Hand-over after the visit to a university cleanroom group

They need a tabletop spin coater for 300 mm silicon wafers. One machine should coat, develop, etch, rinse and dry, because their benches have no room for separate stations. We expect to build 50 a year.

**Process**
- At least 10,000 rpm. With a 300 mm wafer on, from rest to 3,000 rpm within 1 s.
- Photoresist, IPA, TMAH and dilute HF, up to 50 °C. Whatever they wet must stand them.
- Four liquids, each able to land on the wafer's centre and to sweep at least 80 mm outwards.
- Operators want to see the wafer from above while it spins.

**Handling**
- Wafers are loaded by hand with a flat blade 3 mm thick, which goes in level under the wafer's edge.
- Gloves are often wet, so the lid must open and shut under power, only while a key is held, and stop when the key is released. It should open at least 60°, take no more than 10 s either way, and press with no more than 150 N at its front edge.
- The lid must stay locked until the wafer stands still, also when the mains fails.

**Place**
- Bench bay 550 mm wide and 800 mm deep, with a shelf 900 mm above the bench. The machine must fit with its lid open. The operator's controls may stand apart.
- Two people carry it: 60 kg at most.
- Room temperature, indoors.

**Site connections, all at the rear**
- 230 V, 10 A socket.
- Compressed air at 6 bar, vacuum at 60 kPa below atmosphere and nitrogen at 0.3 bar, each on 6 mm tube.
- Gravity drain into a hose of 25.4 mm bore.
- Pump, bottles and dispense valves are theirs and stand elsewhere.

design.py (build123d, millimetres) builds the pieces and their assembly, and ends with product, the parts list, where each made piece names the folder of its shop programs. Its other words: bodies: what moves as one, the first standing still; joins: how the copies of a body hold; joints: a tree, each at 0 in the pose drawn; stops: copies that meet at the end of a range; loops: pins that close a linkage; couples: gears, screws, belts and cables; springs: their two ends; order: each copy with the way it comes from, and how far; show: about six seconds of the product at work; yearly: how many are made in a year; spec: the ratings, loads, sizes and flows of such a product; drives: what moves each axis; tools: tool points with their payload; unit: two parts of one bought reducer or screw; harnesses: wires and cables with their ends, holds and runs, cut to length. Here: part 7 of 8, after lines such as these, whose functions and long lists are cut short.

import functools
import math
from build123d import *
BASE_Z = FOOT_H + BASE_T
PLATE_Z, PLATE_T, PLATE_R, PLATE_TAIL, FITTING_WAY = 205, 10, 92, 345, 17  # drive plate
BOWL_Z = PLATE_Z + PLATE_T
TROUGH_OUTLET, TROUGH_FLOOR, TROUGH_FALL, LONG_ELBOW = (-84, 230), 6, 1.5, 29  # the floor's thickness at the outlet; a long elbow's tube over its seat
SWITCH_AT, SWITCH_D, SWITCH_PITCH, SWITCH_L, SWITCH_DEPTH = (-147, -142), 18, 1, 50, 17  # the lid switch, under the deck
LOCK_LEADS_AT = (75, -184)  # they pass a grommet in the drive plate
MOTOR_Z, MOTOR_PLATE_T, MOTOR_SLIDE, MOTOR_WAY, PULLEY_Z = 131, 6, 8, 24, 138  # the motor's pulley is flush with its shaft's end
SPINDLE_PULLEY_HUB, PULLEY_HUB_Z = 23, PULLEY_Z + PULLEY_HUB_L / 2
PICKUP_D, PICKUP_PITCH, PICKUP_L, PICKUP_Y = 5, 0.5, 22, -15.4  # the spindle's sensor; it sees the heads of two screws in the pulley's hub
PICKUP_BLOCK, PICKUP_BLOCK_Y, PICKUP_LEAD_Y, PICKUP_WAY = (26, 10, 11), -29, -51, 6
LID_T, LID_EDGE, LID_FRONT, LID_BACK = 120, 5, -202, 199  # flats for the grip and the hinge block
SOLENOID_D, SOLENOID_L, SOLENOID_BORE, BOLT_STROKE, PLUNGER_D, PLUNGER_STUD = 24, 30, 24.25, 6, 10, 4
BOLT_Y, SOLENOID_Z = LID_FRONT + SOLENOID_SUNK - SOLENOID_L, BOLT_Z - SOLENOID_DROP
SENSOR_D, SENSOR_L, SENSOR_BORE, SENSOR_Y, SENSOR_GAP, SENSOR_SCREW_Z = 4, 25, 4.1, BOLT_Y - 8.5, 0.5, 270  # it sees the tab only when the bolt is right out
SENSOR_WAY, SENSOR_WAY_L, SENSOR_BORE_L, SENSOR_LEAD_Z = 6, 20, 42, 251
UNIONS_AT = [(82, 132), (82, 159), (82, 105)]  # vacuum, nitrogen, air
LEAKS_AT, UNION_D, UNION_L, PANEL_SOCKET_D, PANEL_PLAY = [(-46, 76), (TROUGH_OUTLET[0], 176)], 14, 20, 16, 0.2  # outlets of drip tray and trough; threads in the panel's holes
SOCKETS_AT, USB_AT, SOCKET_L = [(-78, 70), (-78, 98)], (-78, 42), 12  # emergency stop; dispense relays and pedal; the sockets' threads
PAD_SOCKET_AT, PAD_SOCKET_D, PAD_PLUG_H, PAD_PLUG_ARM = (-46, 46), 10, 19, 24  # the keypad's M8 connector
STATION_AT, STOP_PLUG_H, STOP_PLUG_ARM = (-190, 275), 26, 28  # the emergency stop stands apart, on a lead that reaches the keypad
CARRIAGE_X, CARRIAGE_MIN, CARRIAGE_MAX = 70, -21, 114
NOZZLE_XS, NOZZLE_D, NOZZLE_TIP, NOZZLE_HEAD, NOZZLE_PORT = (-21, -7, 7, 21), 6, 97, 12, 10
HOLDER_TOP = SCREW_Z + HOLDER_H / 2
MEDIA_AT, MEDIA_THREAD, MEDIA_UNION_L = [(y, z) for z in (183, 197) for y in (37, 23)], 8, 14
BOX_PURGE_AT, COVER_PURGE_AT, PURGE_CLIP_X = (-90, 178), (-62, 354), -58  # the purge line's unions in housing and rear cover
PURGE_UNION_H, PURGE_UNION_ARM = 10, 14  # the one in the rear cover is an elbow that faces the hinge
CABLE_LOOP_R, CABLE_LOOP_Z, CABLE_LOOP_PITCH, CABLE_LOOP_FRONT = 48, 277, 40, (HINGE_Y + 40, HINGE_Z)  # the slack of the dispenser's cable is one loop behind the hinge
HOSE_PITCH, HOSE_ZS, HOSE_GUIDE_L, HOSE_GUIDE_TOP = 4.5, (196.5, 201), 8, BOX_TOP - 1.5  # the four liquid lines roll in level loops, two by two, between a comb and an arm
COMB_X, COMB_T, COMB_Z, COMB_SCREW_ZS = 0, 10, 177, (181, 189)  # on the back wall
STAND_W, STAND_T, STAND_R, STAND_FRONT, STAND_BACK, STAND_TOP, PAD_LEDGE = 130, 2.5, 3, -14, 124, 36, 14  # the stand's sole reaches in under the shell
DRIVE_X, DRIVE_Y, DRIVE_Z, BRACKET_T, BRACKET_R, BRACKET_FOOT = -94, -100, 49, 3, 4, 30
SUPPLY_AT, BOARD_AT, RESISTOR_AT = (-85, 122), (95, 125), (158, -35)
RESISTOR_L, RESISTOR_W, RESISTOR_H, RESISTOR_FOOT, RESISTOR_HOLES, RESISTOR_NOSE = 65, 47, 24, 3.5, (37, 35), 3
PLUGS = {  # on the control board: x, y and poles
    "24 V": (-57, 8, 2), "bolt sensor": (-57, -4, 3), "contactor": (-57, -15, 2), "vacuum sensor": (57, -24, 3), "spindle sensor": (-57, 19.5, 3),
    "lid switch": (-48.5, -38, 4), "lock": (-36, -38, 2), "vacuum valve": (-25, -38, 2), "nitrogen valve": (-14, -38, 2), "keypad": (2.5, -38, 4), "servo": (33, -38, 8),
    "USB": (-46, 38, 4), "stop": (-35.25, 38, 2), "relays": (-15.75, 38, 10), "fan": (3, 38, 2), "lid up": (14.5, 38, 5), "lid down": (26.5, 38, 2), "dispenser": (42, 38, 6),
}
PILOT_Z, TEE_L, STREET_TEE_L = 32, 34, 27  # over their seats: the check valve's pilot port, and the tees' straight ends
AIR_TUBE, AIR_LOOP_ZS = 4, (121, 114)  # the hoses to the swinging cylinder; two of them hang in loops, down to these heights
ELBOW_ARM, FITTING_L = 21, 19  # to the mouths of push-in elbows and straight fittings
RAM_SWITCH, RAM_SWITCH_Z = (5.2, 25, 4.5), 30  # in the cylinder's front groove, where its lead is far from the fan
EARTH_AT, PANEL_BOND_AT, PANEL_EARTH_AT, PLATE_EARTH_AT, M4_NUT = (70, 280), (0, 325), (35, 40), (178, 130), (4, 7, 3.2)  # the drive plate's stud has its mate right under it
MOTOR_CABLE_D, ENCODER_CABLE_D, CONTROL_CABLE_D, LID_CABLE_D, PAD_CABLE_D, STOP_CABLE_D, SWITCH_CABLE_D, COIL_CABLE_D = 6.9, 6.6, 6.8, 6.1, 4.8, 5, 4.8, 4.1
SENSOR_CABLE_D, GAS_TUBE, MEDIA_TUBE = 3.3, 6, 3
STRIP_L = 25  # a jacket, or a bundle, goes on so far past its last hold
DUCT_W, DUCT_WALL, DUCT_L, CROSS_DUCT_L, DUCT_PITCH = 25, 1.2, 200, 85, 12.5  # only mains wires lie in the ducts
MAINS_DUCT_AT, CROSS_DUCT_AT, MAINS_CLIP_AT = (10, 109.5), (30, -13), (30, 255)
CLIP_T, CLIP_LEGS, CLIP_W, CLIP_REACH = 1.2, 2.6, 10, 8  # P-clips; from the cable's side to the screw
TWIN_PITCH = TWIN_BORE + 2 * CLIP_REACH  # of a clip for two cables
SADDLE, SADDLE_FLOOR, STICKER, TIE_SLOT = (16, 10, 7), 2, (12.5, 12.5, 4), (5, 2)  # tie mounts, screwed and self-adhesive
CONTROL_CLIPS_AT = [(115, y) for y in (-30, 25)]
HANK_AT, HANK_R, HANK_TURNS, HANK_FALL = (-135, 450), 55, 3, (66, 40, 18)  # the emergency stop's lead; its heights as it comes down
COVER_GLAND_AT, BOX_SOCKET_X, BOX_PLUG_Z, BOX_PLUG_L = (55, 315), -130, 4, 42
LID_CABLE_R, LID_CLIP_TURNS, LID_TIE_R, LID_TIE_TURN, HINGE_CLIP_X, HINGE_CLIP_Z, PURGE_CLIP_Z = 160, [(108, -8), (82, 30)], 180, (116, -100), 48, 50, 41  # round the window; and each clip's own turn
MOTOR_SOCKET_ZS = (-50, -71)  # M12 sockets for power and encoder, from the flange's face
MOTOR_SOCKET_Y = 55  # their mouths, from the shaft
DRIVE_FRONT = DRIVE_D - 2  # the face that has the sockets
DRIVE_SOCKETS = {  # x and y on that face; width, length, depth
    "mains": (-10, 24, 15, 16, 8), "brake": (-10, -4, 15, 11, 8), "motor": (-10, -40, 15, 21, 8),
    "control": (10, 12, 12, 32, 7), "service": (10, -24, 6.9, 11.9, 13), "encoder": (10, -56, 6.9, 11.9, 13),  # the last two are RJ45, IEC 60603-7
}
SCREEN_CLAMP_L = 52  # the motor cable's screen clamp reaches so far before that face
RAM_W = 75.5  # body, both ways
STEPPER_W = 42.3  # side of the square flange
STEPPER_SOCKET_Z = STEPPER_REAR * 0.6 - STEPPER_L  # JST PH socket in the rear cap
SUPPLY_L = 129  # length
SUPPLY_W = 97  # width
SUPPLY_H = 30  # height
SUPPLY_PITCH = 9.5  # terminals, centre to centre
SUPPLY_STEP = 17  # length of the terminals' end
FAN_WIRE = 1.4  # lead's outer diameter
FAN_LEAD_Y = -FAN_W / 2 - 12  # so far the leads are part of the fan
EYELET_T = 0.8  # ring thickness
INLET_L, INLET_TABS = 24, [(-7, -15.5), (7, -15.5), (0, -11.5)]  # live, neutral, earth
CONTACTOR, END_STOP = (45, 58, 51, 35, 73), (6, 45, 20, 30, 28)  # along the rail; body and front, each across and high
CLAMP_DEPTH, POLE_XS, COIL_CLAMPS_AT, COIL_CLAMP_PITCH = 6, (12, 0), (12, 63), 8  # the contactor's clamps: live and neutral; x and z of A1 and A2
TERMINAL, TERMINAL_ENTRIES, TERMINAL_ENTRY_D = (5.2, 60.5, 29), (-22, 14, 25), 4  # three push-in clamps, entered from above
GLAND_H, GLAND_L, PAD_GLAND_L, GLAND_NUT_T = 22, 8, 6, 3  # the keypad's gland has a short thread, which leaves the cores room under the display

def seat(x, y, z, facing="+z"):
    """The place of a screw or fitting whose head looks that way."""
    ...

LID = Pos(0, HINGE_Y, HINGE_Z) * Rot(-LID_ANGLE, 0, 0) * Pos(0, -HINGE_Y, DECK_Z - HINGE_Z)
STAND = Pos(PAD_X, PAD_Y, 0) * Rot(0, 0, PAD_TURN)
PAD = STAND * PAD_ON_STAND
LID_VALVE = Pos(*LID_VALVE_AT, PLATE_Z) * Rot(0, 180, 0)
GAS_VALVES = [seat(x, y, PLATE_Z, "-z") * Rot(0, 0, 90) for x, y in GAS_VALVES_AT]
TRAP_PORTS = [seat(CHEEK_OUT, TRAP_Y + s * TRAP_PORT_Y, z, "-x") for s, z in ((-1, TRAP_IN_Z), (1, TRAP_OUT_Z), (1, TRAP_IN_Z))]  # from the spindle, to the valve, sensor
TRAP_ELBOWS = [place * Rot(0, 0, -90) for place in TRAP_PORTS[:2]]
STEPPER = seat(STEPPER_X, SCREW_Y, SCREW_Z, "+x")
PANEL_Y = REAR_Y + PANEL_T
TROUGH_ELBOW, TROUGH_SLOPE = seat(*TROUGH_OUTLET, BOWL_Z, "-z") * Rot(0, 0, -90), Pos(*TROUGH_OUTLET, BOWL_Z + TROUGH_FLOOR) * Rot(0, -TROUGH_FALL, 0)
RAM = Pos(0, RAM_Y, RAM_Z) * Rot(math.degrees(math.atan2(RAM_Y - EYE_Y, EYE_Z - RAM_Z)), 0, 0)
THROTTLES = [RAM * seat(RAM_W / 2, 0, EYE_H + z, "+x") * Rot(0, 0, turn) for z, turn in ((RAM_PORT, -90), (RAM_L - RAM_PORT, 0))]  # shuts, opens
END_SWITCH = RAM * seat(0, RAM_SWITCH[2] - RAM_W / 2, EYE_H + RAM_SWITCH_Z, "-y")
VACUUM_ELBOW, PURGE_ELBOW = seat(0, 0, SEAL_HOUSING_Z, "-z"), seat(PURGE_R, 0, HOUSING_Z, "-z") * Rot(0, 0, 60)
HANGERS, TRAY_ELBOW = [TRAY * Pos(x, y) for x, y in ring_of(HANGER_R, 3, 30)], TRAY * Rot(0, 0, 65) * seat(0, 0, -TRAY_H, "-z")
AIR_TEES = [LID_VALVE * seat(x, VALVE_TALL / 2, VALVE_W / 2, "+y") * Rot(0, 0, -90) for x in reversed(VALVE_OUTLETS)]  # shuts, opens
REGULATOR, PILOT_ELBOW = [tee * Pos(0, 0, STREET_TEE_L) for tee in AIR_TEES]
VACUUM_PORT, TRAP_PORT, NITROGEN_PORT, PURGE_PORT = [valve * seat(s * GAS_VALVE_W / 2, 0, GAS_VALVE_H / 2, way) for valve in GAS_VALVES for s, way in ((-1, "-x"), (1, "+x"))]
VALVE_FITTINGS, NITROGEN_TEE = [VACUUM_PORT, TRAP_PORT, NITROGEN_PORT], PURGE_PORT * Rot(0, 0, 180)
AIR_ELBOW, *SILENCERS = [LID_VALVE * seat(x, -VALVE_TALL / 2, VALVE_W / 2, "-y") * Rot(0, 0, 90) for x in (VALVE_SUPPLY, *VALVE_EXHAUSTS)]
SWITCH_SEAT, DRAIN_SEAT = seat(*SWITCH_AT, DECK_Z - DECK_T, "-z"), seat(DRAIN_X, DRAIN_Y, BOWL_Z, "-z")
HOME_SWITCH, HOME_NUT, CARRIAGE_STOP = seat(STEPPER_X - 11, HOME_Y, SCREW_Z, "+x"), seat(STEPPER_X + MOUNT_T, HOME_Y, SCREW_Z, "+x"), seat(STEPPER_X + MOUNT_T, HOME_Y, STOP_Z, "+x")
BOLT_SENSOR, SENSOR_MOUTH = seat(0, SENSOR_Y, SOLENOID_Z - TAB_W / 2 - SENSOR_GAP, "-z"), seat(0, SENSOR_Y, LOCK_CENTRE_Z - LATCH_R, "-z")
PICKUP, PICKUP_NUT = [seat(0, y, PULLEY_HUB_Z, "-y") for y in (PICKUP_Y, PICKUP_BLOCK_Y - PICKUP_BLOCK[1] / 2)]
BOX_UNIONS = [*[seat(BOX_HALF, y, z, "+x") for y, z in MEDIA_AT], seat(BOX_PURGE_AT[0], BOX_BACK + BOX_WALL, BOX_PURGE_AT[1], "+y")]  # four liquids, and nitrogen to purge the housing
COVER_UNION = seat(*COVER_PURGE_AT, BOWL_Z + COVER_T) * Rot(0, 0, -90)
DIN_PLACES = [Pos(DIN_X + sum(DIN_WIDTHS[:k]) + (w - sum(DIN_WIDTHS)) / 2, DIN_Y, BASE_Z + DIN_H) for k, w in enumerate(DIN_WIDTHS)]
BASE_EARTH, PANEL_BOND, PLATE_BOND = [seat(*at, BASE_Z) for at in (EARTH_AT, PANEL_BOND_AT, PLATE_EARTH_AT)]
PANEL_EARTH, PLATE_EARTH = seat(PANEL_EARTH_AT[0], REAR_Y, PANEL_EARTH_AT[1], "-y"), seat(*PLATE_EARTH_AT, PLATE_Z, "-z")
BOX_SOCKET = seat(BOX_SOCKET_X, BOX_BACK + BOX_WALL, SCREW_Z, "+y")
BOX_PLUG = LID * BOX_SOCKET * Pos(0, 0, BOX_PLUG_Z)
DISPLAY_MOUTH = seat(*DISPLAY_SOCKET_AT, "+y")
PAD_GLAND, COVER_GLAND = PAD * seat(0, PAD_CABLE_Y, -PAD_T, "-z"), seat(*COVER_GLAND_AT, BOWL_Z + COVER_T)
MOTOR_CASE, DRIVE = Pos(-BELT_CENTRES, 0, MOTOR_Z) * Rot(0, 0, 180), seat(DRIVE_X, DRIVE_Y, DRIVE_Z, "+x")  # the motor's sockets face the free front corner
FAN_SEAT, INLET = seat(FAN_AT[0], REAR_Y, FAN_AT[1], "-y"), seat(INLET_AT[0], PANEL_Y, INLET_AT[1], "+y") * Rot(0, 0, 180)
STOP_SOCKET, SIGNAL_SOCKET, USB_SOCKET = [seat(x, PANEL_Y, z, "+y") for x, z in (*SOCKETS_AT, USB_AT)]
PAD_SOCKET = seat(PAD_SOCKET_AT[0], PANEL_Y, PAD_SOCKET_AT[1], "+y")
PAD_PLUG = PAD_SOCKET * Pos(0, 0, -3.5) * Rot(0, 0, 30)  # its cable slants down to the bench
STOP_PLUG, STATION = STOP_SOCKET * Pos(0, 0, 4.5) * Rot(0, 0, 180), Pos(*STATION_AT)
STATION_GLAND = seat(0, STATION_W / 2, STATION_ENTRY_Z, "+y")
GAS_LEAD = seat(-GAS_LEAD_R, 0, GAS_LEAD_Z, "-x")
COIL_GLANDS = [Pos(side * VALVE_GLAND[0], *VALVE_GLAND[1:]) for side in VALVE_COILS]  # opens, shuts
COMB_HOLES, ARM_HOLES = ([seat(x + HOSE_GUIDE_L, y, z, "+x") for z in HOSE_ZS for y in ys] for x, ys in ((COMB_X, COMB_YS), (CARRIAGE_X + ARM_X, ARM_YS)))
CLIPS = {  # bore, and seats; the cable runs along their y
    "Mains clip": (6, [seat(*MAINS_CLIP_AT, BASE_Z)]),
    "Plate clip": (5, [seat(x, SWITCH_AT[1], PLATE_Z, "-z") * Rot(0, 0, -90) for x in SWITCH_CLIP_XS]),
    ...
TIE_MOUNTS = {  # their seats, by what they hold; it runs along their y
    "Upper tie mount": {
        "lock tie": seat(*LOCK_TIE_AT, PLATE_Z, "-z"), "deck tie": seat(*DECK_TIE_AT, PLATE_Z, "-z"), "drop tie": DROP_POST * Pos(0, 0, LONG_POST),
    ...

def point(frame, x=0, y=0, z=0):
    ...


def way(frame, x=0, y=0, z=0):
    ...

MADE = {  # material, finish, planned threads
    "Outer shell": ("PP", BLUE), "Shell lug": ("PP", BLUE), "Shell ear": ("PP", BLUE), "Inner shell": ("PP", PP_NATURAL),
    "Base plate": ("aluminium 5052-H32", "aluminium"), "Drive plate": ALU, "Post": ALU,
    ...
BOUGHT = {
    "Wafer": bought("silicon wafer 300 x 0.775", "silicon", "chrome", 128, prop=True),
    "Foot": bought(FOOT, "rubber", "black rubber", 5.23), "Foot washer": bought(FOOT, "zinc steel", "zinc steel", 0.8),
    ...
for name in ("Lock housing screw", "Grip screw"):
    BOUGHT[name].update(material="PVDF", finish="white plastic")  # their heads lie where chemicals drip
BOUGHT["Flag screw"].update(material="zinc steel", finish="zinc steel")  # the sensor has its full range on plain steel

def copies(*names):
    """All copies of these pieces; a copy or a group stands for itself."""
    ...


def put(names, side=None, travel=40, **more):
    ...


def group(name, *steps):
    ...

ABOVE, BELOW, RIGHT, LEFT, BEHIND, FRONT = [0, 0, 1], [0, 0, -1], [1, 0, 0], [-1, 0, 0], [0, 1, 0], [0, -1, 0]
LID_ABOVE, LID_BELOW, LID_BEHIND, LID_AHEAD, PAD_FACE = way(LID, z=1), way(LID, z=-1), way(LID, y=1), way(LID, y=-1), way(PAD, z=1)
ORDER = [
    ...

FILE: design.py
    group("keypad", put("Keypad stand"), put("Stand pad", BELOW), put("Keypad case", PAD_FACE), put("Stand screw", PAD_FACE), put("Stand nut", way(PAD, z=-1), 15),
          put("Cable gland-1", way(PAD, z=-1)), put("Gland nut", PAD_FACE), put("Touch glass, Display", PAD_FACE)),
    put("@keypad", FRONT), put("Keypad plug, Stop plug", BEHIND), put("Stop station, Stop button", ABOVE),
]


# ======== Wiring and hoses ========


def loose_end(by, place, z=0, **more):
    """An end so far along the place's z. Its wires leave along z, and its pins stand along x."""
    return {"by": by, "at": point(place, z=z), "out": way(place, z=1), "row": way(place, x=1), **more}


def end(copy, by, place, z=0, **more):
    return {"on": copy, **loose_end(by, place, z, **more)}


def behind(place, depth):
    """The inner end of a socket or union."""
    return place * seat(0, 0, -depth, "-z")


def arm(place, z, reach=ELBOW_ARM):
    """The mouth of an elbow, or of an angled plug."""
    return place * seat(reach, 0, z, "+x")


def header(name, **more):
    return {"board": "Control board-1", "ref": f"J{list(PLUGS).index(name) + 1}", **more}


def drive_socket(name, by, **more):
    return end("Servo drive-1", by, DRIVE * Pos(*DRIVE_SOCKETS[name][:2]) * Rot(0, 0, 90), DRIVE_FRONT, **more)


def earth_ring(copy, stud, turn, tier=0, **more):
    place = stud * Pos(0, 0, M4_NUT[2] + tier * (M4_NUT[2] + EYELET_T)) * Rot(0, 0, turn)
    return {"on": copy, "by": "ring M4", "at": point(place), "out": way(place, x=1), "row": way(place, z=1), **more}


def strip(at, heading):
    """Where a cable's jacket ends."""
    return {"by": "strip", "at": list(at), "along": heading}


def clipped(*names, frame=Location(), aside=0, **more):
    """The holds in these P-clips."""
    holds = {}
    for copy in copies(*names):
        name, _, number = copy.rpartition("-")
        bore, places = CLIPS[name]
        place = frame * places[int(number) - 1]
        holds[copy] = {"by": copy, "at": point(place, aside, 0, CLIP_T + bore / 2), "along": way(place, y=1), **more}
    return holds


def tied(d, *names, frame=Location(), aside=0, **more):
    """The holds of a bundle of that diameter on these tie mounts."""
    return {name: {"tie": f"{piece}-{k}", "at": point(frame * place, aside, 0, (STICKER if piece == "Adhesive tie mount" else SADDLE)[2] + d / 2), "along": way(frame * place, y=1), **more}
            for piece, places in TIE_MOUNTS.items() for k, (name, place) in enumerate(places.items(), 1) if name in names}


def gripped(copy, place, z, **more):
    """The hold in a gland or a bore that lies along the place's z."""
    return {copy: {"by": copy, "at": point(place, z=z), "along": way(place, z=1), **more}}


def covered(cover, *via):
    return {"via": list(via), "cover": cover}


def cable(kind, d, start, finish, *cores):
    return {"kind": kind, "d": d, "from": start, "to": finish, **({"cores": [[net, str(a), str(b), *rest] for net, a, b, *rest in cores]} if cores else {})}


def wires(size, start, finish, *cores):
    return [[net, f"{start}.{a}", f"{finish}.{b}", f"{size} {colour}", amps] for net, a, b, colour, amps in cores]


def tails(size, start, finish, cores, side):
    """A cable's cores beyond its jacket, at its first (0) or its second (1) end."""
    return wires(size, start, finish, *[(net, pins[side], pins[side], colour, amps) for net, *pins, colour, amps in cores])


def harness(name, after, ends, runs, **more):
    return {"name": name, "after": after, "ends": ends, "runs": runs, **more}


def hose(name, kind, after, start, finish, *via, **more):
    return harness(name, after, {"inlet": start, "outlet": finish}, [["inlet", *via, "outlet"]], cables=[cable(*kind, "inlet", "outlet")], **more)


def fitting(copy, place, z=0, **more):
    return end(copy, "fitting", place, z, **more)


def rear_union(copy, at, **more):
    return fitting(copy, seat(at[0], PANEL_Y, at[1], "-y"), UNION_L, **more)


def terminal(k, entry):
    """A clamp of the live (0), neutral (1) or earth (2) terminal."""
    return end(MAINS[k][2], "ferrule", DIN_PLACES[2 + k] * Pos(0, TERMINAL_ENTRIES[entry]), TERMINAL[2])


def pole(k, side):
    """A clamp of the contactor: the mains comes in at the back (1), and leaves at the front (-1)."""
    return end("Contactor-1", "ferrule", DIN_PLACES[1] * seat(POLE_XS[k], 0, CONTACTOR[2] / 2, "+y" if side > 0 else "-y"), CONTACTOR[1] / 2 - CLAMP_DEPTH)


def supply_screw(k):
    """The supply's terminals are live, neutral, earth, twice 0 V and twice 24 V."""
    place = Pos(*SUPPLY_AT, BASE_Z) * seat((SUPPLY_L - SUPPLY_STEP) / 2, 3 - SUPPLY_W / 2 + (k + 0.5) * SUPPLY_PITCH, SUPPLY_H - 13, "+x")
    return end("Power supply-1", "fork M3.5", place, row=ABOVE)


def mains_wire(k, start, finish, amps, net=None):
    name, colour, _ = MAINS[k]
    return [net or name, f"{start}.1", f"{finish}.1", f"1.5 mm2 {colour}", amps * (name != "PE")]


def duct_slot(y):
    """The nearest slot of the mains duct."""
    return MAINS_DUCT_AT[1] + DUCT_PITCH * (math.floor((y - MAINS_DUCT_AT[1]) / DUCT_PITCH) + 0.5)


def into_duct(k, entry, lane, z):
    """A wire's corners from its terminal, in an arch over its neighbours' and through a slot, to its lane in the duct."""
    x, y, top = terminal(k, entry)["at"]
    over, down, slot = top + 22 - 4 * k, MAINS_DUCT_AT[0] - 22 - 4 * k, duct_slot(max(y, MAINS_DUCT_AT[1] - DUCT_L / 2))
    return [[x, y, over], [down, slot, over], [down, slot, z], [lane, slot, z]]


def inlet_tab(k):
    return end("Mains inlet-1", "spade 4.8", behind(INLET * Pos(*INLET_TABS[k]), INLET_L + 1) * Rot(0, 0, 90))


def mains_in():
    """From the inlet to the rail terminals; the earth comes from the main stud, where it lies over the inlet's own ring and nut."""
    lane, mouth = MAINS_DUCT_AT[0] + 7, MAINS_DUCT_AT[1] + DUCT_L / 2
    sources = {"inlet L": inlet_tab(0), "inlet N": inlet_tab(1), "stud": earth_ring("Earth stud-1", BASE_EARTH, 170, 1, after="Earth nut-2")}
    ways = [(0, 35), (0, 30), (2, 24)]  # clamp, and height in the duct
    return harness(
        "Mains", BASE_WIRED, {**sources, **{MAINS[k][0]: terminal(k, entry) for k, (entry, _) in enumerate(ways)}},
        [["inlet L", 130, [74, 295, 72], "Mains clip-1"], ["inlet N", 125, [58, 298, 68], "Mains clip-1"], ["stud", 45, "Mains clip-1"], covered("ties", "Mains clip-1", 50, "duct mouth"),
         *[{"via": [MAINS[k][0], *into_duct(k, entry, lane, z), [lane, mouth - 25, z], "duct mouth"], "in": "Wiring duct-1"} for k, (entry, z) in enumerate(ways)]],
        holds=clipped("Mains clip") | {"duct mouth": {"at": [lane, mouth, DUCT_Z], "along": FRONT}},
        wires=[mains_wire(k, source, MAINS[k][0], 5) for k, source in enumerate(sources)])

def supply_feed(k):
    lane, z, screw = MAINS_DUCT_AT[0] - 3, 37 - 4 * k, supply_screw(k)
    _, y, top = screw["at"]
    corners = [*into_duct(k, 1, lane, z), [lane, duct_slot(y), z], [MAINS_DUCT_AT[0] - 18, duct_slot(y), top]]
    return harness(f"Supply {MAINS[k][0]}", BASE_WIRED, {"rail": terminal(k, 1), "supply": screw}, [{"via": ["rail", *corners, "supply"], "dressed": True}],
                   wires=[mains_wire(k, "rail", "supply", 1)])


def bond(name, start, finish, *via, **more):
    return harness(name, BASE_WIRED, {"first": start, "second": finish}, [["first", *via, "second"]], wires=[mains_wire(2, "first", "second", 0)], **more)


def media_line(k, union, slack, tail):
    """From its union to the comb, round a loop that rolls half as far as the carriage goes, and through the arm to its nozzle."""
    (_, back, z), (arm_x, front, _) = COMB_HOLES[k].position, ARM_HOLES[k].position
    radius = (back - front) / 2
    bend = (COMB_X + arm_x - HOSE_GUIDE_L + math.pi * radius - slack) / 2
    loop = [point(LID, bend, back, z), point(LID, bend - radius, front + radius, z), point(LID, bend, front, z)]
    return hose(f"Liquid {k + 1}", PFA_3, DISPENSER_WIRED, fitting(f"Media union-{union + 1}", LID * behind(BOX_UNIONS[union], MEDIA_UNION_L)),
                fitting(f"Tube nut-{k + 1}", LID * Pos(CARRIAGE_X + NOZZLE_XS[k], 0, HOLDER_TOP), NOZZLE_HEAD + 8), 139, "Hose comb-1", slack, *loop, "Hose arm-1", tail,
                holds=gripped("Hose comb-1", LID * COMB_HOLES[k], -HOSE_GUIDE_L / 2) | gripped("Hose arm-1", LID * ARM_HOLES[k], -HOSE_GUIDE_L / 2))


def cable_loop():
    """The dispenser's cable rises from its gland, rolls back, down and forward past it, and goes up to the hinge block. The loop closes as the lid shuts."""
    x, y = COVER_GLAND_AT
    quarters = [Pos(x + k * CABLE_LOOP_PITCH / 4, y + CABLE_LOOP_R, CABLE_LOOP_Z) * Rot(-90 * k, 0, 0) for k in range(4)]
    return [*[point(quarter, y=-CABLE_LOOP_R) for quarter in quarters], [x, *CABLE_LOOP_FRONT]]


def stop_hank():
    """The stop's lead reaches to the front of the machine. What is spare of it lies coiled on the bench."""
    (x, y), quarters = HANK_AT, 4 * HANK_TURNS
    heights = [*HANK_FALL, *[(STOP_CABLE_D + 0.5) * (0.5 + (quarters - k) / 4) for k in range(len(HANK_FALL), quarters + 1)]]
    return [point(Pos(x, y, z) * Rot(0, 0, -90 * k), y=-HANK_R) for k, z in enumerate(heights)]


# Supplies: mains 230 V, 5 A, in 1.5 mm2 from the fused inlet to the rail terminals, thence to the 24 V supply and through the contactor to the servo drive;
# 24 V, 4.5 A, in AWG18 from the supply to the control board. A wire with only the board's 3.15 A fuse before it is AWG24 or thicker, and no clamp takes two wires.
# Earth: the inlet's wire is first on the base plate's main stud; rear panel and drive plate have leads of their own to the base plate.
# Servo motor: 230 V, 4.4 A, from the servo drive, by a power and an encoder cable; the board gives the drive its command and both channels of its safe stop.
# Screens: the motor cable's lies in the drive's clamp, those of the control and lid cables in metal clips on the base; encoder's and keypad's go to their plugs' shells.
# With a wafer the load has 46 times the rotor's inertia, and 18 times that of rotor and pulley; the speed loop is set to 10 Hz, well under the belt's first mode of about 85 Hz.
# On the board's 24 V outputs: contactor 0.13 A, vacuum and nitrogen valves 0.17 A each, lid valve 2 x 0.13 A, lock solenoid 1 A for 2 s as the lid lifts, fan 0.1 A,
# stepper 1.7 A a phase, keypad 0.25 A. Four relays switch the dispense valves, which stand apart with their bottles.
# On its inputs: lid switch, bolt sensor, spindle sensor, cylinder switch, vacuum sensor, dispenser home switch, pedal, USB.
# The emergency stop, 2 A on a socket that no other plug fits, feeds the lid switch, the lid valve, the lock and the stepper. Spindle and dispense relays need both channels of the coded lid switch, and the bolt sensor.
# On a stop the drive first brakes into a resistor of 100 W on the base plate (1.5 kJ in 1 s), then takes the torque off; the contactor drops 3 s after the button. If the mains fails, the wafer coasts.
# A spring holds the bolt out. The lock gets current only when the drive reports standstill and the spindle's own sensor has been quiet for 4 s,
# so the lid stays locked while the wafer runs down, also without mains or belt.
# Air, 6 bar: rear union, 5/3 valve, cylinder. An orifice in each port meters the air in and out; the lid opens in 5 s and shuts in 7, by its weight and 2 bar, with 115 N at its edge.
# Each port has a check valve that the other line pilots, and the valve's middle vents both lines: the lid stops when its key is let go, the power fails or a hose bursts.
# The cylinder switch cuts the opening coil just before the end, so the rod side isn't charged further, and the lid starts to shut in about 1 s.
# Nitrogen, 0.3 bar: rear union, valve, spindle housing, labyrinth; a branch after the valve flushes the dispenser's housing with 1 l/min.
# Vacuum: chuck, spindle, rotary seal, trap with sensor, valve, rear union.
# Leak-off: from the drip tray under the drain's joints and from the trough under the hinge, each to its rear union.
BASE_WIRED, DECK_WIRED, JOINED, CYLINDER_PIPED = "Mains clip-1", "Motor clip-1", "@process unit", "Closing throttle-1"  # steps of the order
PANEL_WIRED, REAR_WIRED, PANEL_ON, DISPENSER_WIRED, LID_WIRED = "Stop socket nut-1", "Screen clip-1", "@rear panel", "Dispenser socket-1", "Dispenser plug-1"
MAINS = [("L", "brown", "Rail terminal-1"), ("N", "blue", "Rail terminal-2"), ("PE", "green-yellow", "Earth terminal-1")]
PFA_6, PFA_3, PU_6, PU_4 = ("white PFA hose 6x4", GAS_TUBE), ("white PFA hose 3x2", MEDIA_TUBE), ("blue PU hose 6x4", GAS_TUBE), ("blue PU hose 4x2.5", AIR_TUBE)
GASES = {"vacuum": PFA_6, "nitrogen": PFA_6, "air": PU_6}
# Cores: net, pin, pin, colour, amps
CONTROL_CORES = [("SERVO_A", 1, 1, "white", 0.06), ("SERVO_B", 2, 2, "brown", 0.06), ("SAFE", 3, 3, "green", 0.02), ("GND", 4, 4, "yellow", 0.1),
                 ("SHUT_B", 5, 5, "grey", 0.02), ("RUN", 6, 6, "pink", 0.01), ("STILL", 7, 7, "blue", 0.01), ("+24V", 8, 8, "red", 0.1)]
STEPPER_CORES = [("B1", 1, 1, "white", 1.7), ("B2", 2, 2, "brown", 1.7), ("A2", 3, 3, "green", 1.7), ("A1", 4, 4, "yellow", 1.7), ("HOME", 5, 5, "grey", 0.002), ("GND", 6, 6, "pink", 0.002)]
KEYPAD_CORES = [("+24V", 1, 1, "brown", 0.25), ("KEYPAD_A", 2, 3, "white", 0.06), ("GND", 3, 2, "blue", 0.25), ("KEYPAD_B", 4, 4, "black", 0.06)]  # from the M8 connector
RELAY_CORES = [(net, pin, pin, colour, 0.5 if pin <= 8 else 0.002) for pin, (net, colour) in enumerate(zip(
    "COM1 NO1 COM2 NO2 COM3 NO3 COM4 NO4 PEDAL GND".split(), "brown blue white green pink yellow black grey red violet".split()), 1)]
(CONTROL_X, CONTROL_FRONT), (_, CONTROL_BACK) = CONTROL_CLIPS_AT
(CROSS_X, CROSS_Y), SCREEN_CLIP = CROSS_DUCT_AT, clipped("Screen clip")["Screen clip-1"]["at"]
CONTROL_Z, DUCT_Z, POWER_Z = BASE_Z + CLIP_T + CLIPS["Control clip"][0] / 2, BASE_Z + DUCT_W / 2, DRIVE_Z - DRIVE_SOCKETS["mains"][0]
HOSE_TIE = tied(2 * GAS_TUBE, "hose tie", after=PANEL_ON)
LOCK_PAIR, HOME_PAIR = seat(62, -197, 250, "+x") * Rot(0, 0, 90), LID * seat(-120, -14, 162, "+x")  # where the inline plugs meet

HARNESSES = [
    # on the base
    mains_in(),
    *map(supply_feed, range(3)),
    *[harness(f"Contactor {MAINS[k][0]}", BASE_WIRED, {"rail": terminal(k, 2), "contactor": pole(k, 1)}, [["rail", length, *points, "contactor"]], wires=[mains_wire(k, "rail", "contactor", 4.5)])
      for k, (length, *points) in enumerate([(65, [-54, 68, 70]), (90, [-52, 66, 78], [-70, 76, 62])])],
    harness("Drive feed", BASE_WIRED, {"L": pole(0, -1), "N": pole(1, -1), "PE": terminal(2, 0), "drive": drive_socket("mains", "pluggable 5.08 3")},
            [["L", 65, "duct in"], ["N", 78, "duct in"], ["PE", 80, [-42, -8, 68], [-40, -15, 48], "duct in"], {"via": ["duct in", [*CROSS_DUCT_AT, DUCT_Z], "duct out"], "in": "Cross duct-1"},
             {"via": ["duct out", [88, CROSS_Y, DUCT_Z], [100, -40, POWER_Z], [106, DRIVE_Y + DRIVE_SOCKETS["mains"][1], POWER_Z], "drive"], "dressed": True, "cover": "ties"}],
            holds={name: {"at": [CROSS_X + side * CROSS_DUCT_L / 2, CROSS_Y, DUCT_Z], "along": RIGHT} for name, side in (("duct in", -1), ("duct out", 1))},
            wires=[[net, f"{name}.1", f"drive.{pin}", f"1.5 mm2 {colour}", amps] for pin, ((name, colour, _), net, amps) in enumerate(zip(MAINS, ("L_DRIVE", "N_DRIVE", "PE"), (4.5, 4.5, 0)), 1)]),
    bond("Inlet earth", inlet_tab(2), earth_ring("Earth stud-1", BASE_EARTH, 60), 110, [84, 305, 26], [70, 300, 52]),
    bond("Panel earth", earth_ring("Earth stud-3", PANEL_BOND, 150), earth_ring("Earth stud-2", PANEL_EARTH, 150), 105, [-25, 345, 45]),
    bond("Plate earth", earth_ring("Earth stud-4", PLATE_BOND, -60), earth_ring("Plate earth stud-1", PLATE_EARTH, 60, after=JOINED), 100, "earth tie", 104, holds=tied(3, "earth tie")),
    harness("24 V", BASE_WIRED, {"minus": supply_screw(4), "plus": supply_screw(5), "board": header("24 V")},
            [["minus", 25, "fork"], ["plus", 25, "fork"], covered("sleeve", "fork", 66, "board")], holds={"fork": {"at": [-4, 124, 52], "along": [0.6, 0, 0.8]}},
            wires=wires("AWG18", "minus", "board", ("GND", 1, 2, "black", 3)) + wires("AWG18", "plus", "board", ("IN", 1, 1, "red", 3))),
    harness("Contactor coil", BASE_WIRED,
            {"board": header("contactor", keyed="black housing, marked J3"),
             "coil": end("Contactor-1", "ferrule", DIN_PLACES[1] * seat(COIL_CLAMPS_AT[0], CONTACTOR[3] / 2, COIL_CLAMPS_AT[1], "+y"), pitch=COIL_CLAMP_PITCH)},
            [covered("sleeve", "board", 148, "coil")], wires=wires("AWG22", "board", "coil", ("+24V", 1, 1, "red", 0.13), ("CONTACTOR", 2, 2, "black", 0.13))),
    harness("Brake resistor", BASE_WIRED,
            {"resistor": end("Brake resistor-1", "lead", seat(*RESISTOR_AT, BASE_Z + RESISTOR_H / 2, "-y"), RESISTOR_L / 2 + RESISTOR_NOSE), "drive": drive_socket("brake", "pluggable 5.08 2")},
            [covered("twisted", "resistor", 112, [145, -112, 52], "drive")], wires=wires("1.5 mm2 PTFE 600 V", "resistor", "drive", ("BUS", 1, 1, "white", 1.4), ("CHOPPER", 2, 2, "white", 1.4))),
    harness("Servo control", BASE_WIRED,
            {"board": header("servo"), "board strip": strip((CONTROL_X, CONTROL_BACK + STRIP_L, CONTROL_Z), BEHIND),
             "drive strip": strip((CONTROL_X, CONTROL_FRONT - STRIP_L, CONTROL_Z), FRONT), "drive": drive_socket("control", "pluggable 3.81 8")},
            [covered("sleeve", "board", 70, "board strip"), ["board strip", STRIP_L, "Control clip-2", CONTROL_BACK - CONTROL_FRONT, "Control clip-1", STRIP_L, "drive strip"],
             covered("sleeve", "drive strip", 58, "drive")],
            holds=clipped("Control clip"),
            cables=[cable("8x0.25 screened cable, twisted pairs", CONTROL_CABLE_D, "board strip", "drive strip", *CONTROL_CORES)],
            wires=tails("0.25 mm2", "board", "board strip", CONTROL_CORES, 0) + tails("0.25 mm2", "drive strip", "drive", CONTROL_CORES, 1)),

    # under the drive plate; they are laid on the bench, and plugged once it stands on its posts
    harness("Motor", DECK_WIRED,
            {"motor": end("Servo motor-1", "M12 power 4", MOTOR_CASE * seat(0, MOTOR_SOCKET_Y, MOTOR_SOCKET_ZS[0], "+y")), "drive": drive_socket("motor", "pluggable 5.08 4", after=JOINED)},
            [["motor", 120, "Motor clip-1", 105, "Motor clip-2", 105, "Motor clip-3", 148, "Screen clamp-1", 37, "drive"]],
            holds=clipped("Motor clip") | gripped("Screen clamp-1", DRIVE * Pos(*DRIVE_SOCKETS["motor"][:2]), DRIVE_FRONT + SCREEN_CLAMP_L - CLIP_W / 2, after=JOINED),
            cables=[cable("orange 4x0.75 screened cable 600 V", MOTOR_CABLE_D, "drive", "motor",
                          ("U", 1, 1, "brown", 4.4), ("V", 2, 2, "black", 4.4), ("W", 3, 3, "grey", 4.4), ("PE", 4, 4, "green-yellow", 0))]),
    harness("Encoder", DECK_WIRED,
            {"motor": end("Servo motor-1", "M12 4", MOTOR_CASE * seat(0, MOTOR_SOCKET_Y, MOTOR_SOCKET_ZS[1], "+y")), "drive": drive_socket("encoder", "RJ45", after=JOINED)},
            [["motor", 150, "Motor clip-1", 105, "Motor clip-2", 105, "Motor clip-3", 170, "drive"]], holds=clipped("Motor clip", aside=TWIN_PITCH),
            cables=[cable("green 4x0.25 screened cable, twisted pairs", ENCODER_CABLE_D, "drive", "motor",
                          ("ENCODER_5V", 7, 1, "brown", 0.15), ("ENCODER_P", 4, 2, "white", 0.03), ("ENCODER_0V", 8, 3, "blue", 0.15), ("ENCODER_N", 5, 4, "black", 0.03))]),
    harness("Lid switch", DECK_WIRED, {"switch": end("Lid switch-1", "lead", SWITCH_SEAT, SWITCH_L - SWITCH_DEPTH), "board": header("lid switch", after=JOINED, fitted_in_place=True)},
            [["switch", 112, [*SWITCH_AT, PLATE_Z], "Plate clip-1", 90, "Plate clip-2", 108, "deck tie", 140, "drop tie", 125, "board"]],
            holds=clipped("Plate clip") | tied(SWITCH_CABLE_D, "deck tie", "drop tie", aside=-3),
            cables=[cable("4x0.25 cable", SWITCH_CABLE_D, "switch", "board",
                          ("LOOP", 1, 1, "brown", 0.15), ("SHUT_A", 2, 2, "white", 0.07), ("GND", 3, 3, "blue", 0.05), ("SHUT_B", 4, 4, "black", 0.03))]),
    harness("Deck", DECK_WIRED,
            {"lock": loose_end("JST SM 5", LOCK_PAIR, mates="Lock.deck", fitted_in_place=True), "J2": header("bolt sensor", after=JOINED), "J7": header("lock", after=JOINED),
             "vacuum valve": end("Vacuum valve-1", "lead", GAS_VALVES[0] * GAS_LEAD), "nitrogen valve": end("Nitrogen valve-1", "lead", GAS_VALVES[1] * GAS_LEAD),
             "J8": header("vacuum valve", after=JOINED, keyed="yellow housing, marked J8"), "J9": header("nitrogen valve", after=JOINED, keyed="blue housing, marked J9")},
            [covered("sleeve", "lock", 150, [118, -185, 246], [112, -178, 228], [84, -184, 230], [*LOCK_LEADS_AT, BOWL_Z], [*LOCK_LEADS_AT, PLATE_Z], "lock tie", 87, "deck tie", 140, "drop tie"),
             covered("twisted", "vacuum valve", 60, "drop tie", 120, "J8"), covered("twisted", "nitrogen valve", 95, "drop tie", 120, "J9"),
             covered("twisted", "drop tie", 112, "J7"), covered("twisted", "drop tie", 140, "J2")],
            holds=tied(5, "lock tie") | tied(5, "deck tie", "drop tie", aside=3),
            wires=[*wires("AWG22", "J7", "lock", ("FREE", 1, 1, "red", 1), ("LOCK", 2, 2, "violet", 1)),
                   *wires("AWG24", "J2", "lock", ("SHUT_A", 1, 3, "brown", 0.07), ("GND", 3, 4, "blue", 0.01), ("SAFE", 2, 5, "black", 0.06)),
                   *wires("AWG22", "J8", "vacuum valve", ("+24V", 1, 1, "red", 0.17), ("VACUUM", 2, 2, "black", 0.17)),
                   *wires("AWG22", "J9", "nitrogen valve", ("+24V", 1, 1, "red", 0.17), ("NITROGEN", 2, 2, "black", 0.17))]),
    harness("Spindle sensor", DECK_WIRED, {"sensor": end("Spindle sensor-1", "lead", PICKUP, PICKUP_L), "board": header("spindle sensor", after=JOINED, fitted_in_place=True)},
            [covered("sleeve", "sensor", 88, [0, PICKUP_LEAD_Y + 2, PULLEY_HUB_Z - 4], [2, PICKUP_LEAD_Y - 1, MOTOR_Z - 8], [22, -42, 111], "pickup tie 1"),
             ["pickup tie 1", 60, "pickup tie 2", 150, "board"]],
            holds=tied(SENSOR_CABLE_D, "pickup tie 1", "pickup tie 2"),
            cables=[cable("3x0.22 cable", SENSOR_CABLE_D, "sensor", "board", ("+24V", 1, 1, "brown", 0.02), ("TURN", 2, 2, "black", 0.01), ("GND", 3, 3, "blue", 0.01))]),
    harness("Lid up", JOINED,
            {"coil": end("Lid valve coils-1", "lead", LID_VALVE * COIL_GLANDS[0]), "switch": end("Cylinder switch-1", "lead", END_SWITCH * seat(0, RAM_SWITCH[1] / 2, 3, "+y")), "board": header("lid up")},
            [["coil", 135, "coil tie"], ["switch", 72, point(RAM, 14, -RAM_W / 2 - 6, 88), "cylinder tie", 72, "coil tie"], covered("ties", "coil tie", 110, "board")],
            holds=tied(SENSOR_CABLE_D, "cylinder tie") | tied(6, "coil tie"),
            cables=[cable("2x0.22 cable", COIL_CABLE_D, "board", "coil", ("RISE", 1, 1, "brown", 0.13), ("UP", 2, 2, "blue", 0.13)),
                    cable("2x0.22 cable", SENSOR_CABLE_D, "board", "switch", ("FREE", 3, 1, "brown", 0.13), ("RISE", 4, 2, "blue", 0.13))]),
    harness("Lid down", JOINED, {"coil": end("Lid valve coils-1", "lead", LID_VALVE * COIL_GLANDS[1]), "board": header("lid down")}, [["coil", 146, "board"]],
            cables=[cable("2x0.22 cable", COIL_CABLE_D, "board", "coil", ("FREE", 1, 1, "brown", 0.13), ("DOWN", 2, 2, "blue", 0.13))]),
    harness("Lock", "@shell",  # the pair is mated before the shell's opening, and pushed back in; the lid switch's short-proof output feeds the sensor
            {"deck": loose_end("JST SM 5", behind(LOCK_PAIR, 0), mates="Deck.lock", fitted_in_place=True), "sensor": end("Bolt sensor-1", "lead", BOLT_SENSOR, SENSOR_L),
             "solenoid": end("Lock solenoid-1", "lead", seat(0, LID_FRONT + 6, SOLENOID_Z, "-z"), SOLENOID_D / 2)},
            [["solenoid", 36, "fork"], ["sensor", 57, [0, SENSOR_Y + 10, SENSOR_LEAD_Z - 1], [0, LID_FRONT - 4, SENSOR_LEAD_Z], "fork"], covered("sleeve", "fork", 27, "deck")],
            holds={"fork": {"at": [24, -193, 253], "along": RIGHT}},
            cables=[cable("3x0.08 cable", 2.4, "deck", "sensor", ("SHUT_A", 3, 1, "brown", 0.07), ("GND", 4, 2, "blue", 0.01), ("SAFE", 5, 3, "black", 0.06))],
            wires=wires("AWG22", "deck", "solenoid", ("FREE", 1, 1, "red", 1), ("LOCK", 2, 2, "black", 1))),

    # in the rear housing
    harness("Rear panel", REAR_WIRED,  # its leads let the panel come 45 off
            {"stop": end("Stop socket-1", "lead", behind(STOP_SOCKET, SOCKET_L)), "relays": end("Signal socket-1", "lead", behind(SIGNAL_SOCKET, SOCKET_L), pitch=1),
             "USB": end("USB socket-1", "lead", behind(USB_SOCKET, SOCKET_L)), "keypad": end("Keypad socket-1", "lead", behind(PAD_SOCKET, SOCKET_L), pitch=1.5),
             "fan": end("Fan leads-1", "lead", FAN_SEAT * seat(0, FAN_LEAD_Y, FAN_WIRE / 2, "-y"), pitch=FAN_WIRE, after=PANEL_WIRED),
             "J10": header("keypad"), "J12": header("USB"), "J13": header("stop"), "J14": header("relays"), "J15": header("fan", keyed="white housing, marked J15")},
            [covered("twisted", "stop", 130, [-82, 320, 42], "Loom clip-1"), covered("braid", "relays", 128, [-72, 318, 66], "Loom clip-1"),
             ["USB", 140, [-88, 310, 28], "Loom clip-1"], covered("twisted", "keypad", 145, [-62, 310, 32], "Loom clip-1"),
             covered("twisted", "fan", 44, "fan tie", 150, [-60, 345, 98], [-62, 315, 55], "Loom clip-1"), covered("braid", "Loom clip-1", 142, [-70, 215, 62], "loom tie 1", 80, "loom tie 2"),
             ["loom tie 1", 90, "J12"], covered("twisted", "loom tie 1", 98, "J13"), ["loom tie 2", 50, "J14"], covered("twisted", "loom tie 2", 60, "J15"), covered("twisted", "loom tie 2", 145, "J10")],
            holds=clipped("Loom clip") | tied(3, "fan tie", after=PANEL_WIRED) | tied(10, "loom tie 1", "loom tie 2"),
            cables=[cable("USB cable", 4, "USB", "J12", ("VBUS", 1, 1, "red", 0.01), ("USB_N", 2, 2, "white", 0.01), ("USB_P", 3, 3, "green", 0.01), ("GND", 4, 4, "black", 0.01))],
            wires=[*wires("0.5 mm2", "stop", "J13", ("+24V", 1, 1, "brown", 2), ("LOOP", 2, 2, "white", 2)), *wires("AWG24", "relays", "J14", *RELAY_CORES),
                   *wires("AWG24", "keypad", "J10", *KEYPAD_CORES), *wires("AWG24", "fan", "J15", ("+24V", 1, 1, "red", 0.1), ("FAN", 2, 2, "black", 0.1))]),
    harness("Lid cable", REAR_WIRED,  # its open end goes down through the gland, and then gets its housing
            {"board": header("dispenser", fitted_in_place=True), "strip": strip(point(Pos(*SCREEN_CLIP), y=-STRIP_L), FRONT),
             "plug": end("Dispenser socket-1", "M12 8", BOX_PLUG, BOX_PLUG_L, drawn="Dispenser plug-1", after=LID_WIRED)},
            [covered("sleeve", "board", 90, [112, 182, 60], "strip"), ["strip", STRIP_L, "Screen clip-1", 136, "Cheek clip-1", 110, "Cover gland-1", 450, *cable_loop(), "Lid clip-3"],
             ["Lid clip-3", 140, point(LID, HINGE_CLIP_X - 2, LID_BACK + 5, LID_T + 2), "Lid clip-2", 73, "Lid clip-1", 110, "plug"]],
            holds=clipped("Screen clip", "Cheek clip") | gripped("Cover gland-1", COVER_GLAND, GLAND_H - CLIP_W / 2) | clipped("Lid clip", frame=LID, after=LID_WIRED),
            cables=[cable("grey 6x0.25 screened robot cable, PUR", LID_CABLE_D, "strip", "plug", *STEPPER_CORES)], wires=tails("0.25 mm2", "board", "strip", STEPPER_CORES, 0)),

    # in the dispenser
    harness("Dispenser", DISPENSER_WIRED,
            {"socket": end("Dispenser socket-1", "lead", LID * behind(BOX_SOCKET, SOCKET_L), pitch=1.5), "stepper": end("Stepper-1", "JST PH 6", LID * STEPPER * seat(0, -STEPPER_W / 2, STEPPER_SOCKET_Z, "-y")),
             "home": loose_end("JST SM 2", behind(HOME_PAIR, 0), body="lid", mates="Home switch.plug")},
            [covered("twisted", "socket", 78, "stepper"), covered("twisted", "socket", 72, "home")],
            wires=[*wires("AWG24 PTFE", "socket", "stepper", *[(net, a, b, colour, amps) for (net, _, a, colour, amps), b in zip(STEPPER_CORES, (4, 6, 3, 1))]),
                   *wires("AWG24 PTFE", "socket", "home", ("HOME", 5, 1, "grey", 0.002), ("GND", 6, 2, "pink", 0.002))]),
    harness("Home switch", DISPENSER_WIRED, {"switch": end("Home switch-1", "lead", LID * behind(HOME_SWITCH, 0)), "plug": loose_end("JST SM 2", HOME_PAIR, body="lid", mates="Dispenser.home")},
            [["switch", 40, "plug"]], wires=wires("AWG26", "switch", "plug", ("HOME", 1, 1, "black", 0.002), ("GND", 2, 2, "black", 0.002))),
    *[media_line(k, *line) for k, line in enumerate([(1, 190, 52), (0, 205, 68), (3, 190, 80), (2, 205, 94)])],

    # outside
    harness("Keypad", "Gland nut-1",
            {"plug": end("Keypad socket-1", "M8 4", arm(PAD_PLUG, PAD_PLUG_H, PAD_PLUG_ARM), drawn="Keypad plug-1", after="Keypad plug-1"),
             "strip": strip(point(PAD_GLAND, z=2), way(PAD_GLAND, z=-1)), "display": end("Display-1", "JST XH 4", PAD * DISPLAY_MOUTH, fitted_in_place=True)},
            [["plug", 835, [20, 372, 10], [38, 325, 3], [38, 200, 3], [85, 30, 3], [38, -130, 3], point(STAND, 0, STAND_BACK, 3), point(STAND, 0, 70, 3),
              point(STAND, 0, 42, 35), point(STAND, 0, 70, 90), "Cable gland-1", 15, "strip", 110, point(PAD, 0, 68, -11), point(PAD, 45, 68, -11), "display"]],
            holds=gripped("Cable gland-1", PAD_GLAND, GLAND_H - CLIP_W / 2),
            cables=[cable("4x0.25 screened cable, twisted pairs, PUR", PAD_CABLE_D, "plug", "strip", *KEYPAD_CORES)], wires=tails("0.25 mm2", "strip", "display", KEYPAD_CORES, 1)),
    harness("Emergency stop", "Stop station-1",
            {"plug": end("Stop socket-1", "M12 4", arm(STOP_PLUG, STOP_PLUG_H, STOP_PLUG_ARM), drawn="Stop plug-1"), "station": end("Stop station-1", "lead", STATION * STATION_GLAND, GLAND_H)},
            [["plug", 1180, *stop_hank(), "station"]], cables=[cable("2x0.5 cable, PUR", STOP_CABLE_D, "plug", "station", ("+24V", 1, 1, "brown", 2), ("LOOP", 2, 2, "white", 2))]),

    # vacuum
    hose("Chuck vacuum", PFA_6, REAR_WIRED, fitting("Vacuum elbow-1", arm(VACUUM_ELBOW, 13)), fitting("Trap fitting-1", arm(TRAP_ELBOWS[0], LONG_ELBOW)), 310, [100, 60, 100], [98, 160, 150]),

    harness("Trap", REAR_WIRED,  # the sensor's leads are tied along the hose
            {"trap": fitting("Trap fitting-2", arm(TRAP_ELBOWS[1], LONG_ELBOW)), "valve": fitting("Valve fitting-2", TRAP_PORT, FITTING_L),
             "sensor": end("Vacuum sensor-1", "lead", TRAP_PORTS[2], 34), "board": header("vacuum sensor")},
            [["trap", 28, "fork"], covered("twisted", "sensor", 65, [79, 262, 178], "fork"), covered("ties", "fork", 132, [98, 165, 170], "trap tie 1"),
             ["trap tie 1", 92, "trap tie 2", 97, "trap tie 3", 148, [124, -100, 195], "valve"], covered("twisted", "trap tie 1", 140, "board")],
            holds={"fork": {"at": point(arm(TRAP_ELBOWS[1], LONG_ELBOW), z=28), "along": FRONT}} | tied(GAS_TUBE, "trap tie 1", "trap tie 2", "trap tie 3"),
            cables=[cable(*PFA_6, "trap", "valve")], wires=wires("AWG24", "board", "sensor", ("+24V", 1, 1, "brown", 0.02), ("SENSOR", 2, 2, "blue", 0.02))),
    # the three supplies are pushed into their unions with the panel off; then their 45 of slack is drawn forward, and they are tied lightly, so that they can slide back
    harness("Gas supplies", REAR_WIRED,
            {**{f"{gas} union": rear_union(f"Gas union-{k}", at) for k, (gas, at) in enumerate(zip(GASES, UNIONS_AT), 1)},
             "vacuum": fitting("Valve fitting-1", VACUUM_PORT, FITTING_L), "nitrogen": fitting("Valve fitting-3", NITROGEN_PORT, FITTING_L), "air": fitting("Air elbow-1", arm(AIR_ELBOW, 13))},
            [["vacuum union", 96, "fork"], ["nitrogen union", 100, "fork"], ["air union", 100, "fork"], ["fork", STRIP_L, "hose tie"],
             ["hose tie", 255, [84, 135, 105], "vacuum"], ["hose tie", 255, [122, 125, 108], "nitrogen"], ["hose tie", 185, [66, 140, 100], "air"]],
            holds=HOSE_TIE | {"fork": {"at": point(Pos(*HOSE_TIE["hose tie"]["at"]), y=STRIP_L), "along": FRONT}}, cables=[cable(*tube, f"{gas} union", gas) for gas, tube in GASES.items()]),
    # nitrogen
    hose("Spindle purge", PFA_6, DECK_WIRED, fitting("Nitrogen tee-1", NITROGEN_TEE, TEE_L), fitting("Purge elbow-1", arm(PURGE_ELBOW, 10), after="Purge elbow-1"),
         150, [110, -78, 178], point(PURGE_ELBOW, 65, 0, 10)),
    hose("Purge feed", PFA_3, DECK_WIRED, fitting("Nitrogen tee-1", arm(NITROGEN_TEE, 13)), fitting("Purge union-1", behind(COVER_UNION, MEDIA_UNION_L), after="Purge union-1"),
         115, [112, -10, 158], "purge tie 1", 108, [85, 90, 195], "purge tie 2", 150, [-17, 150, 178], "purge tie 3", 88, "purge tie 4", 82,
         holds=tied(MEDIA_TUBE, *[f"purge tie {k}" for k in (1, 2, 3, 4)])),
    hose("Lid purge", PFA_3, LID_WIRED, fitting("Purge union-1", arm(COVER_UNION, PURGE_UNION_H, PURGE_UNION_ARM)), fitting("Media union-5", LID * BOX_UNIONS[-1], 9),
         170, "Purge clip-1", 140, point(LID, PURGE_CLIP_X - 8, LID_BACK + 10, LID_T), "lid tie", 120, holds=clipped("Purge clip", frame=LID) | tied(MEDIA_TUBE, "lid tie", frame=LID)),
    # air
    hose("Shut", PU_4, CYLINDER_PIPED, fitting("Closing regulator-1", arm(REGULATOR, 13)), fitting("Closing throttle-1", arm(THROTTLES[0], 13)), 100),
    hose("Shut pilot", PU_4, CYLINDER_PIPED, fitting("Air tee-1", arm(AIR_TEES[0], 13)), fitting("Throttle-1", arm(THROTTLES[1], PILOT_Z)), 180, [60, 220, AIR_LOOP_ZS[0]]),
    hose("Open", PU_4, CYLINDER_PIPED, fitting("Air tee-2", arm(AIR_TEES[1], 13)), fitting("Throttle-1", arm(THROTTLES[1], 13)), 190, [60, 220, AIR_LOOP_ZS[1]]),
    hose("Open pilot", PU_4, CYLINDER_PIPED, fitting("Pilot elbow-1", arm(PILOT_ELBOW, 13)), fitting("Closing throttle-1", arm(THROTTLES[0], PILOT_Z)), 100),
    # leak-off, falling all the way; the tubes go on through their unions
    hose("Tray leak", PFA_6, REAR_WIRED, fitting("Tray elbow-1", arm(TRAY_ELBOW, 13)), rear_union("Leak union-1", LEAKS_AT[0], after=PANEL_ON), 175),
    hose("Trough leak", PFA_6, REAR_WIRED, fitting("Trough elbow-1", arm(TROUGH_ELBOW, LONG_ELBOW)), rear_union("Leak union-2", LEAKS_AT[1], after=PANEL_ON), 95),
]

product = {
    "name": "Tabletop spin coater, 300 mm, PTFE",
    "yearly": 50,
    "pieces": {
        **{name: {"folder": name.lower().replace(" ", "_"), "material": material, "finish": finish, **({"threads": threads} if threads else {})}
           for name, (material, finish, *threads) in MADE.items()},
        **BOUGHT,
    },
    "bodies": {
        "frame": ["Base plate-1"],
        "spindle": copies("Spindle", "Upper bearing inner ring", "Lower bearing inner ring", "Bearing spacer", "Spindle lock nut", "Spindle pulley", "Spindle pulley screw", "Nose O-ring",
                          "Flag screw", "Seal seat ring", "Chuck", "Chuck hub", "Hub pin", "Hub O-ring", "Chuck washer", "Chuck screw", "Wafer"),
        "motor": copies("Servo motor shaft", "Motor pulley", "Motor pulley screw"),
        "lid": copies("Lid", "Lid liner", "Liner O-ring", "Lid seal", "Lid tag", "Window", "Window O-ring", "Window ring", "Window screw", "Grip", "Grip screw", "Catch", "Hinge block",
                      "Hinge screw", "Hinge shaft", "Hinge set screw", "Lid lever", "Lever screw", "Clevis pin-2", "Pin clip-2", "Dispenser housing", "Dispenser screw",
                      "Dispenser cover", "Dispenser cover screw", "Dispenser pane", "Pane screw", "Rail", "Rail screw", "Stepper", "Stepper stator", "Stepper screw", "Media union",
                      "Dispenser socket", "Dispenser plug", "Hinge washer", "Dispenser gasket", "Stepper mount", "Mount screw", "Home switch", "Home switch nut", "Carriage stop",
                      "Lid insert", "Lid clip", "Purge clip", "Lid tie mount", "Lid clip screw", "Hose comb", "Comb screw"),
        "cylinder": copies("Lid cylinder", "Cylinder eye", "Cylinder eye screw", "Throttle", "Closing throttle", "Cylinder switch", "Adhesive tie mount-2"),
        "rod": copies("Piston rod", "Rod nut", "Rod end", "Rod end ball"),  # the ball also swivels in its eye
        "carriage": copies("Rail carriage", "Nozzle holder", "Holder screw", "Lead nut", "Lead nut screw", "Nozzle", "Tube nut", "Home magnet", "Hose arm", "Arm screw"),
        "lead screw": copies("Lead screw"),
        "bolt": copies("Lock plunger", "Lock bolt", "Bolt O-ring"),
        "fan": copies("Fan rotor"),
    },
    "joins": [
        *[[lug, "Outer shell-1", "weld"] for lug in copies("Shell lug", "Shell ear-1", "Shell ear-2")],  # hot gas
        *[[duct, "Base plate-1", "glue"] for duct in copies("Wiring duct", "Cross duct")], *[[pad, "Keypad stand-1", "glue"] for pad in copies("Stand pad")],  # self-adhesive
        ["Adhesive tie mount-1", "Rear panel-1", "glue"], ["Adhesive tie mount-2", "Lid cylinder-1", "glue"], ["Adhesive tie mount-3", "Post-1", "glue"],
        ["Catch-1", "Grip-1", "press"], ["Chuck hub-1", "Chuck-1", "press"], ["Hinge bush-1", "Right cheek-1", "press"], ["Hinge bush-2", "Left cheek-1", "press"],
        ["End stop-1", "Mains rail-1", "clamp"], ["End stop-2", "Mains rail-1", "clamp"], ["Cylinder switch-1", "Lid cylinder-1", "snap"],
        *[[pin, "Chuck hub-1", "press"] for pin in copies("Hub pin")],
        ["Mains inlet-1", "Rear panel-1", "snap"], ["Touch glass-1", "Keypad case-1", "glue"], ["Seal seat ring-1", "Spindle-1", "glue"],
        ["Wafer-1", "Chuck-1", "rests"],  # the vacuum holds it while it spins
    ],
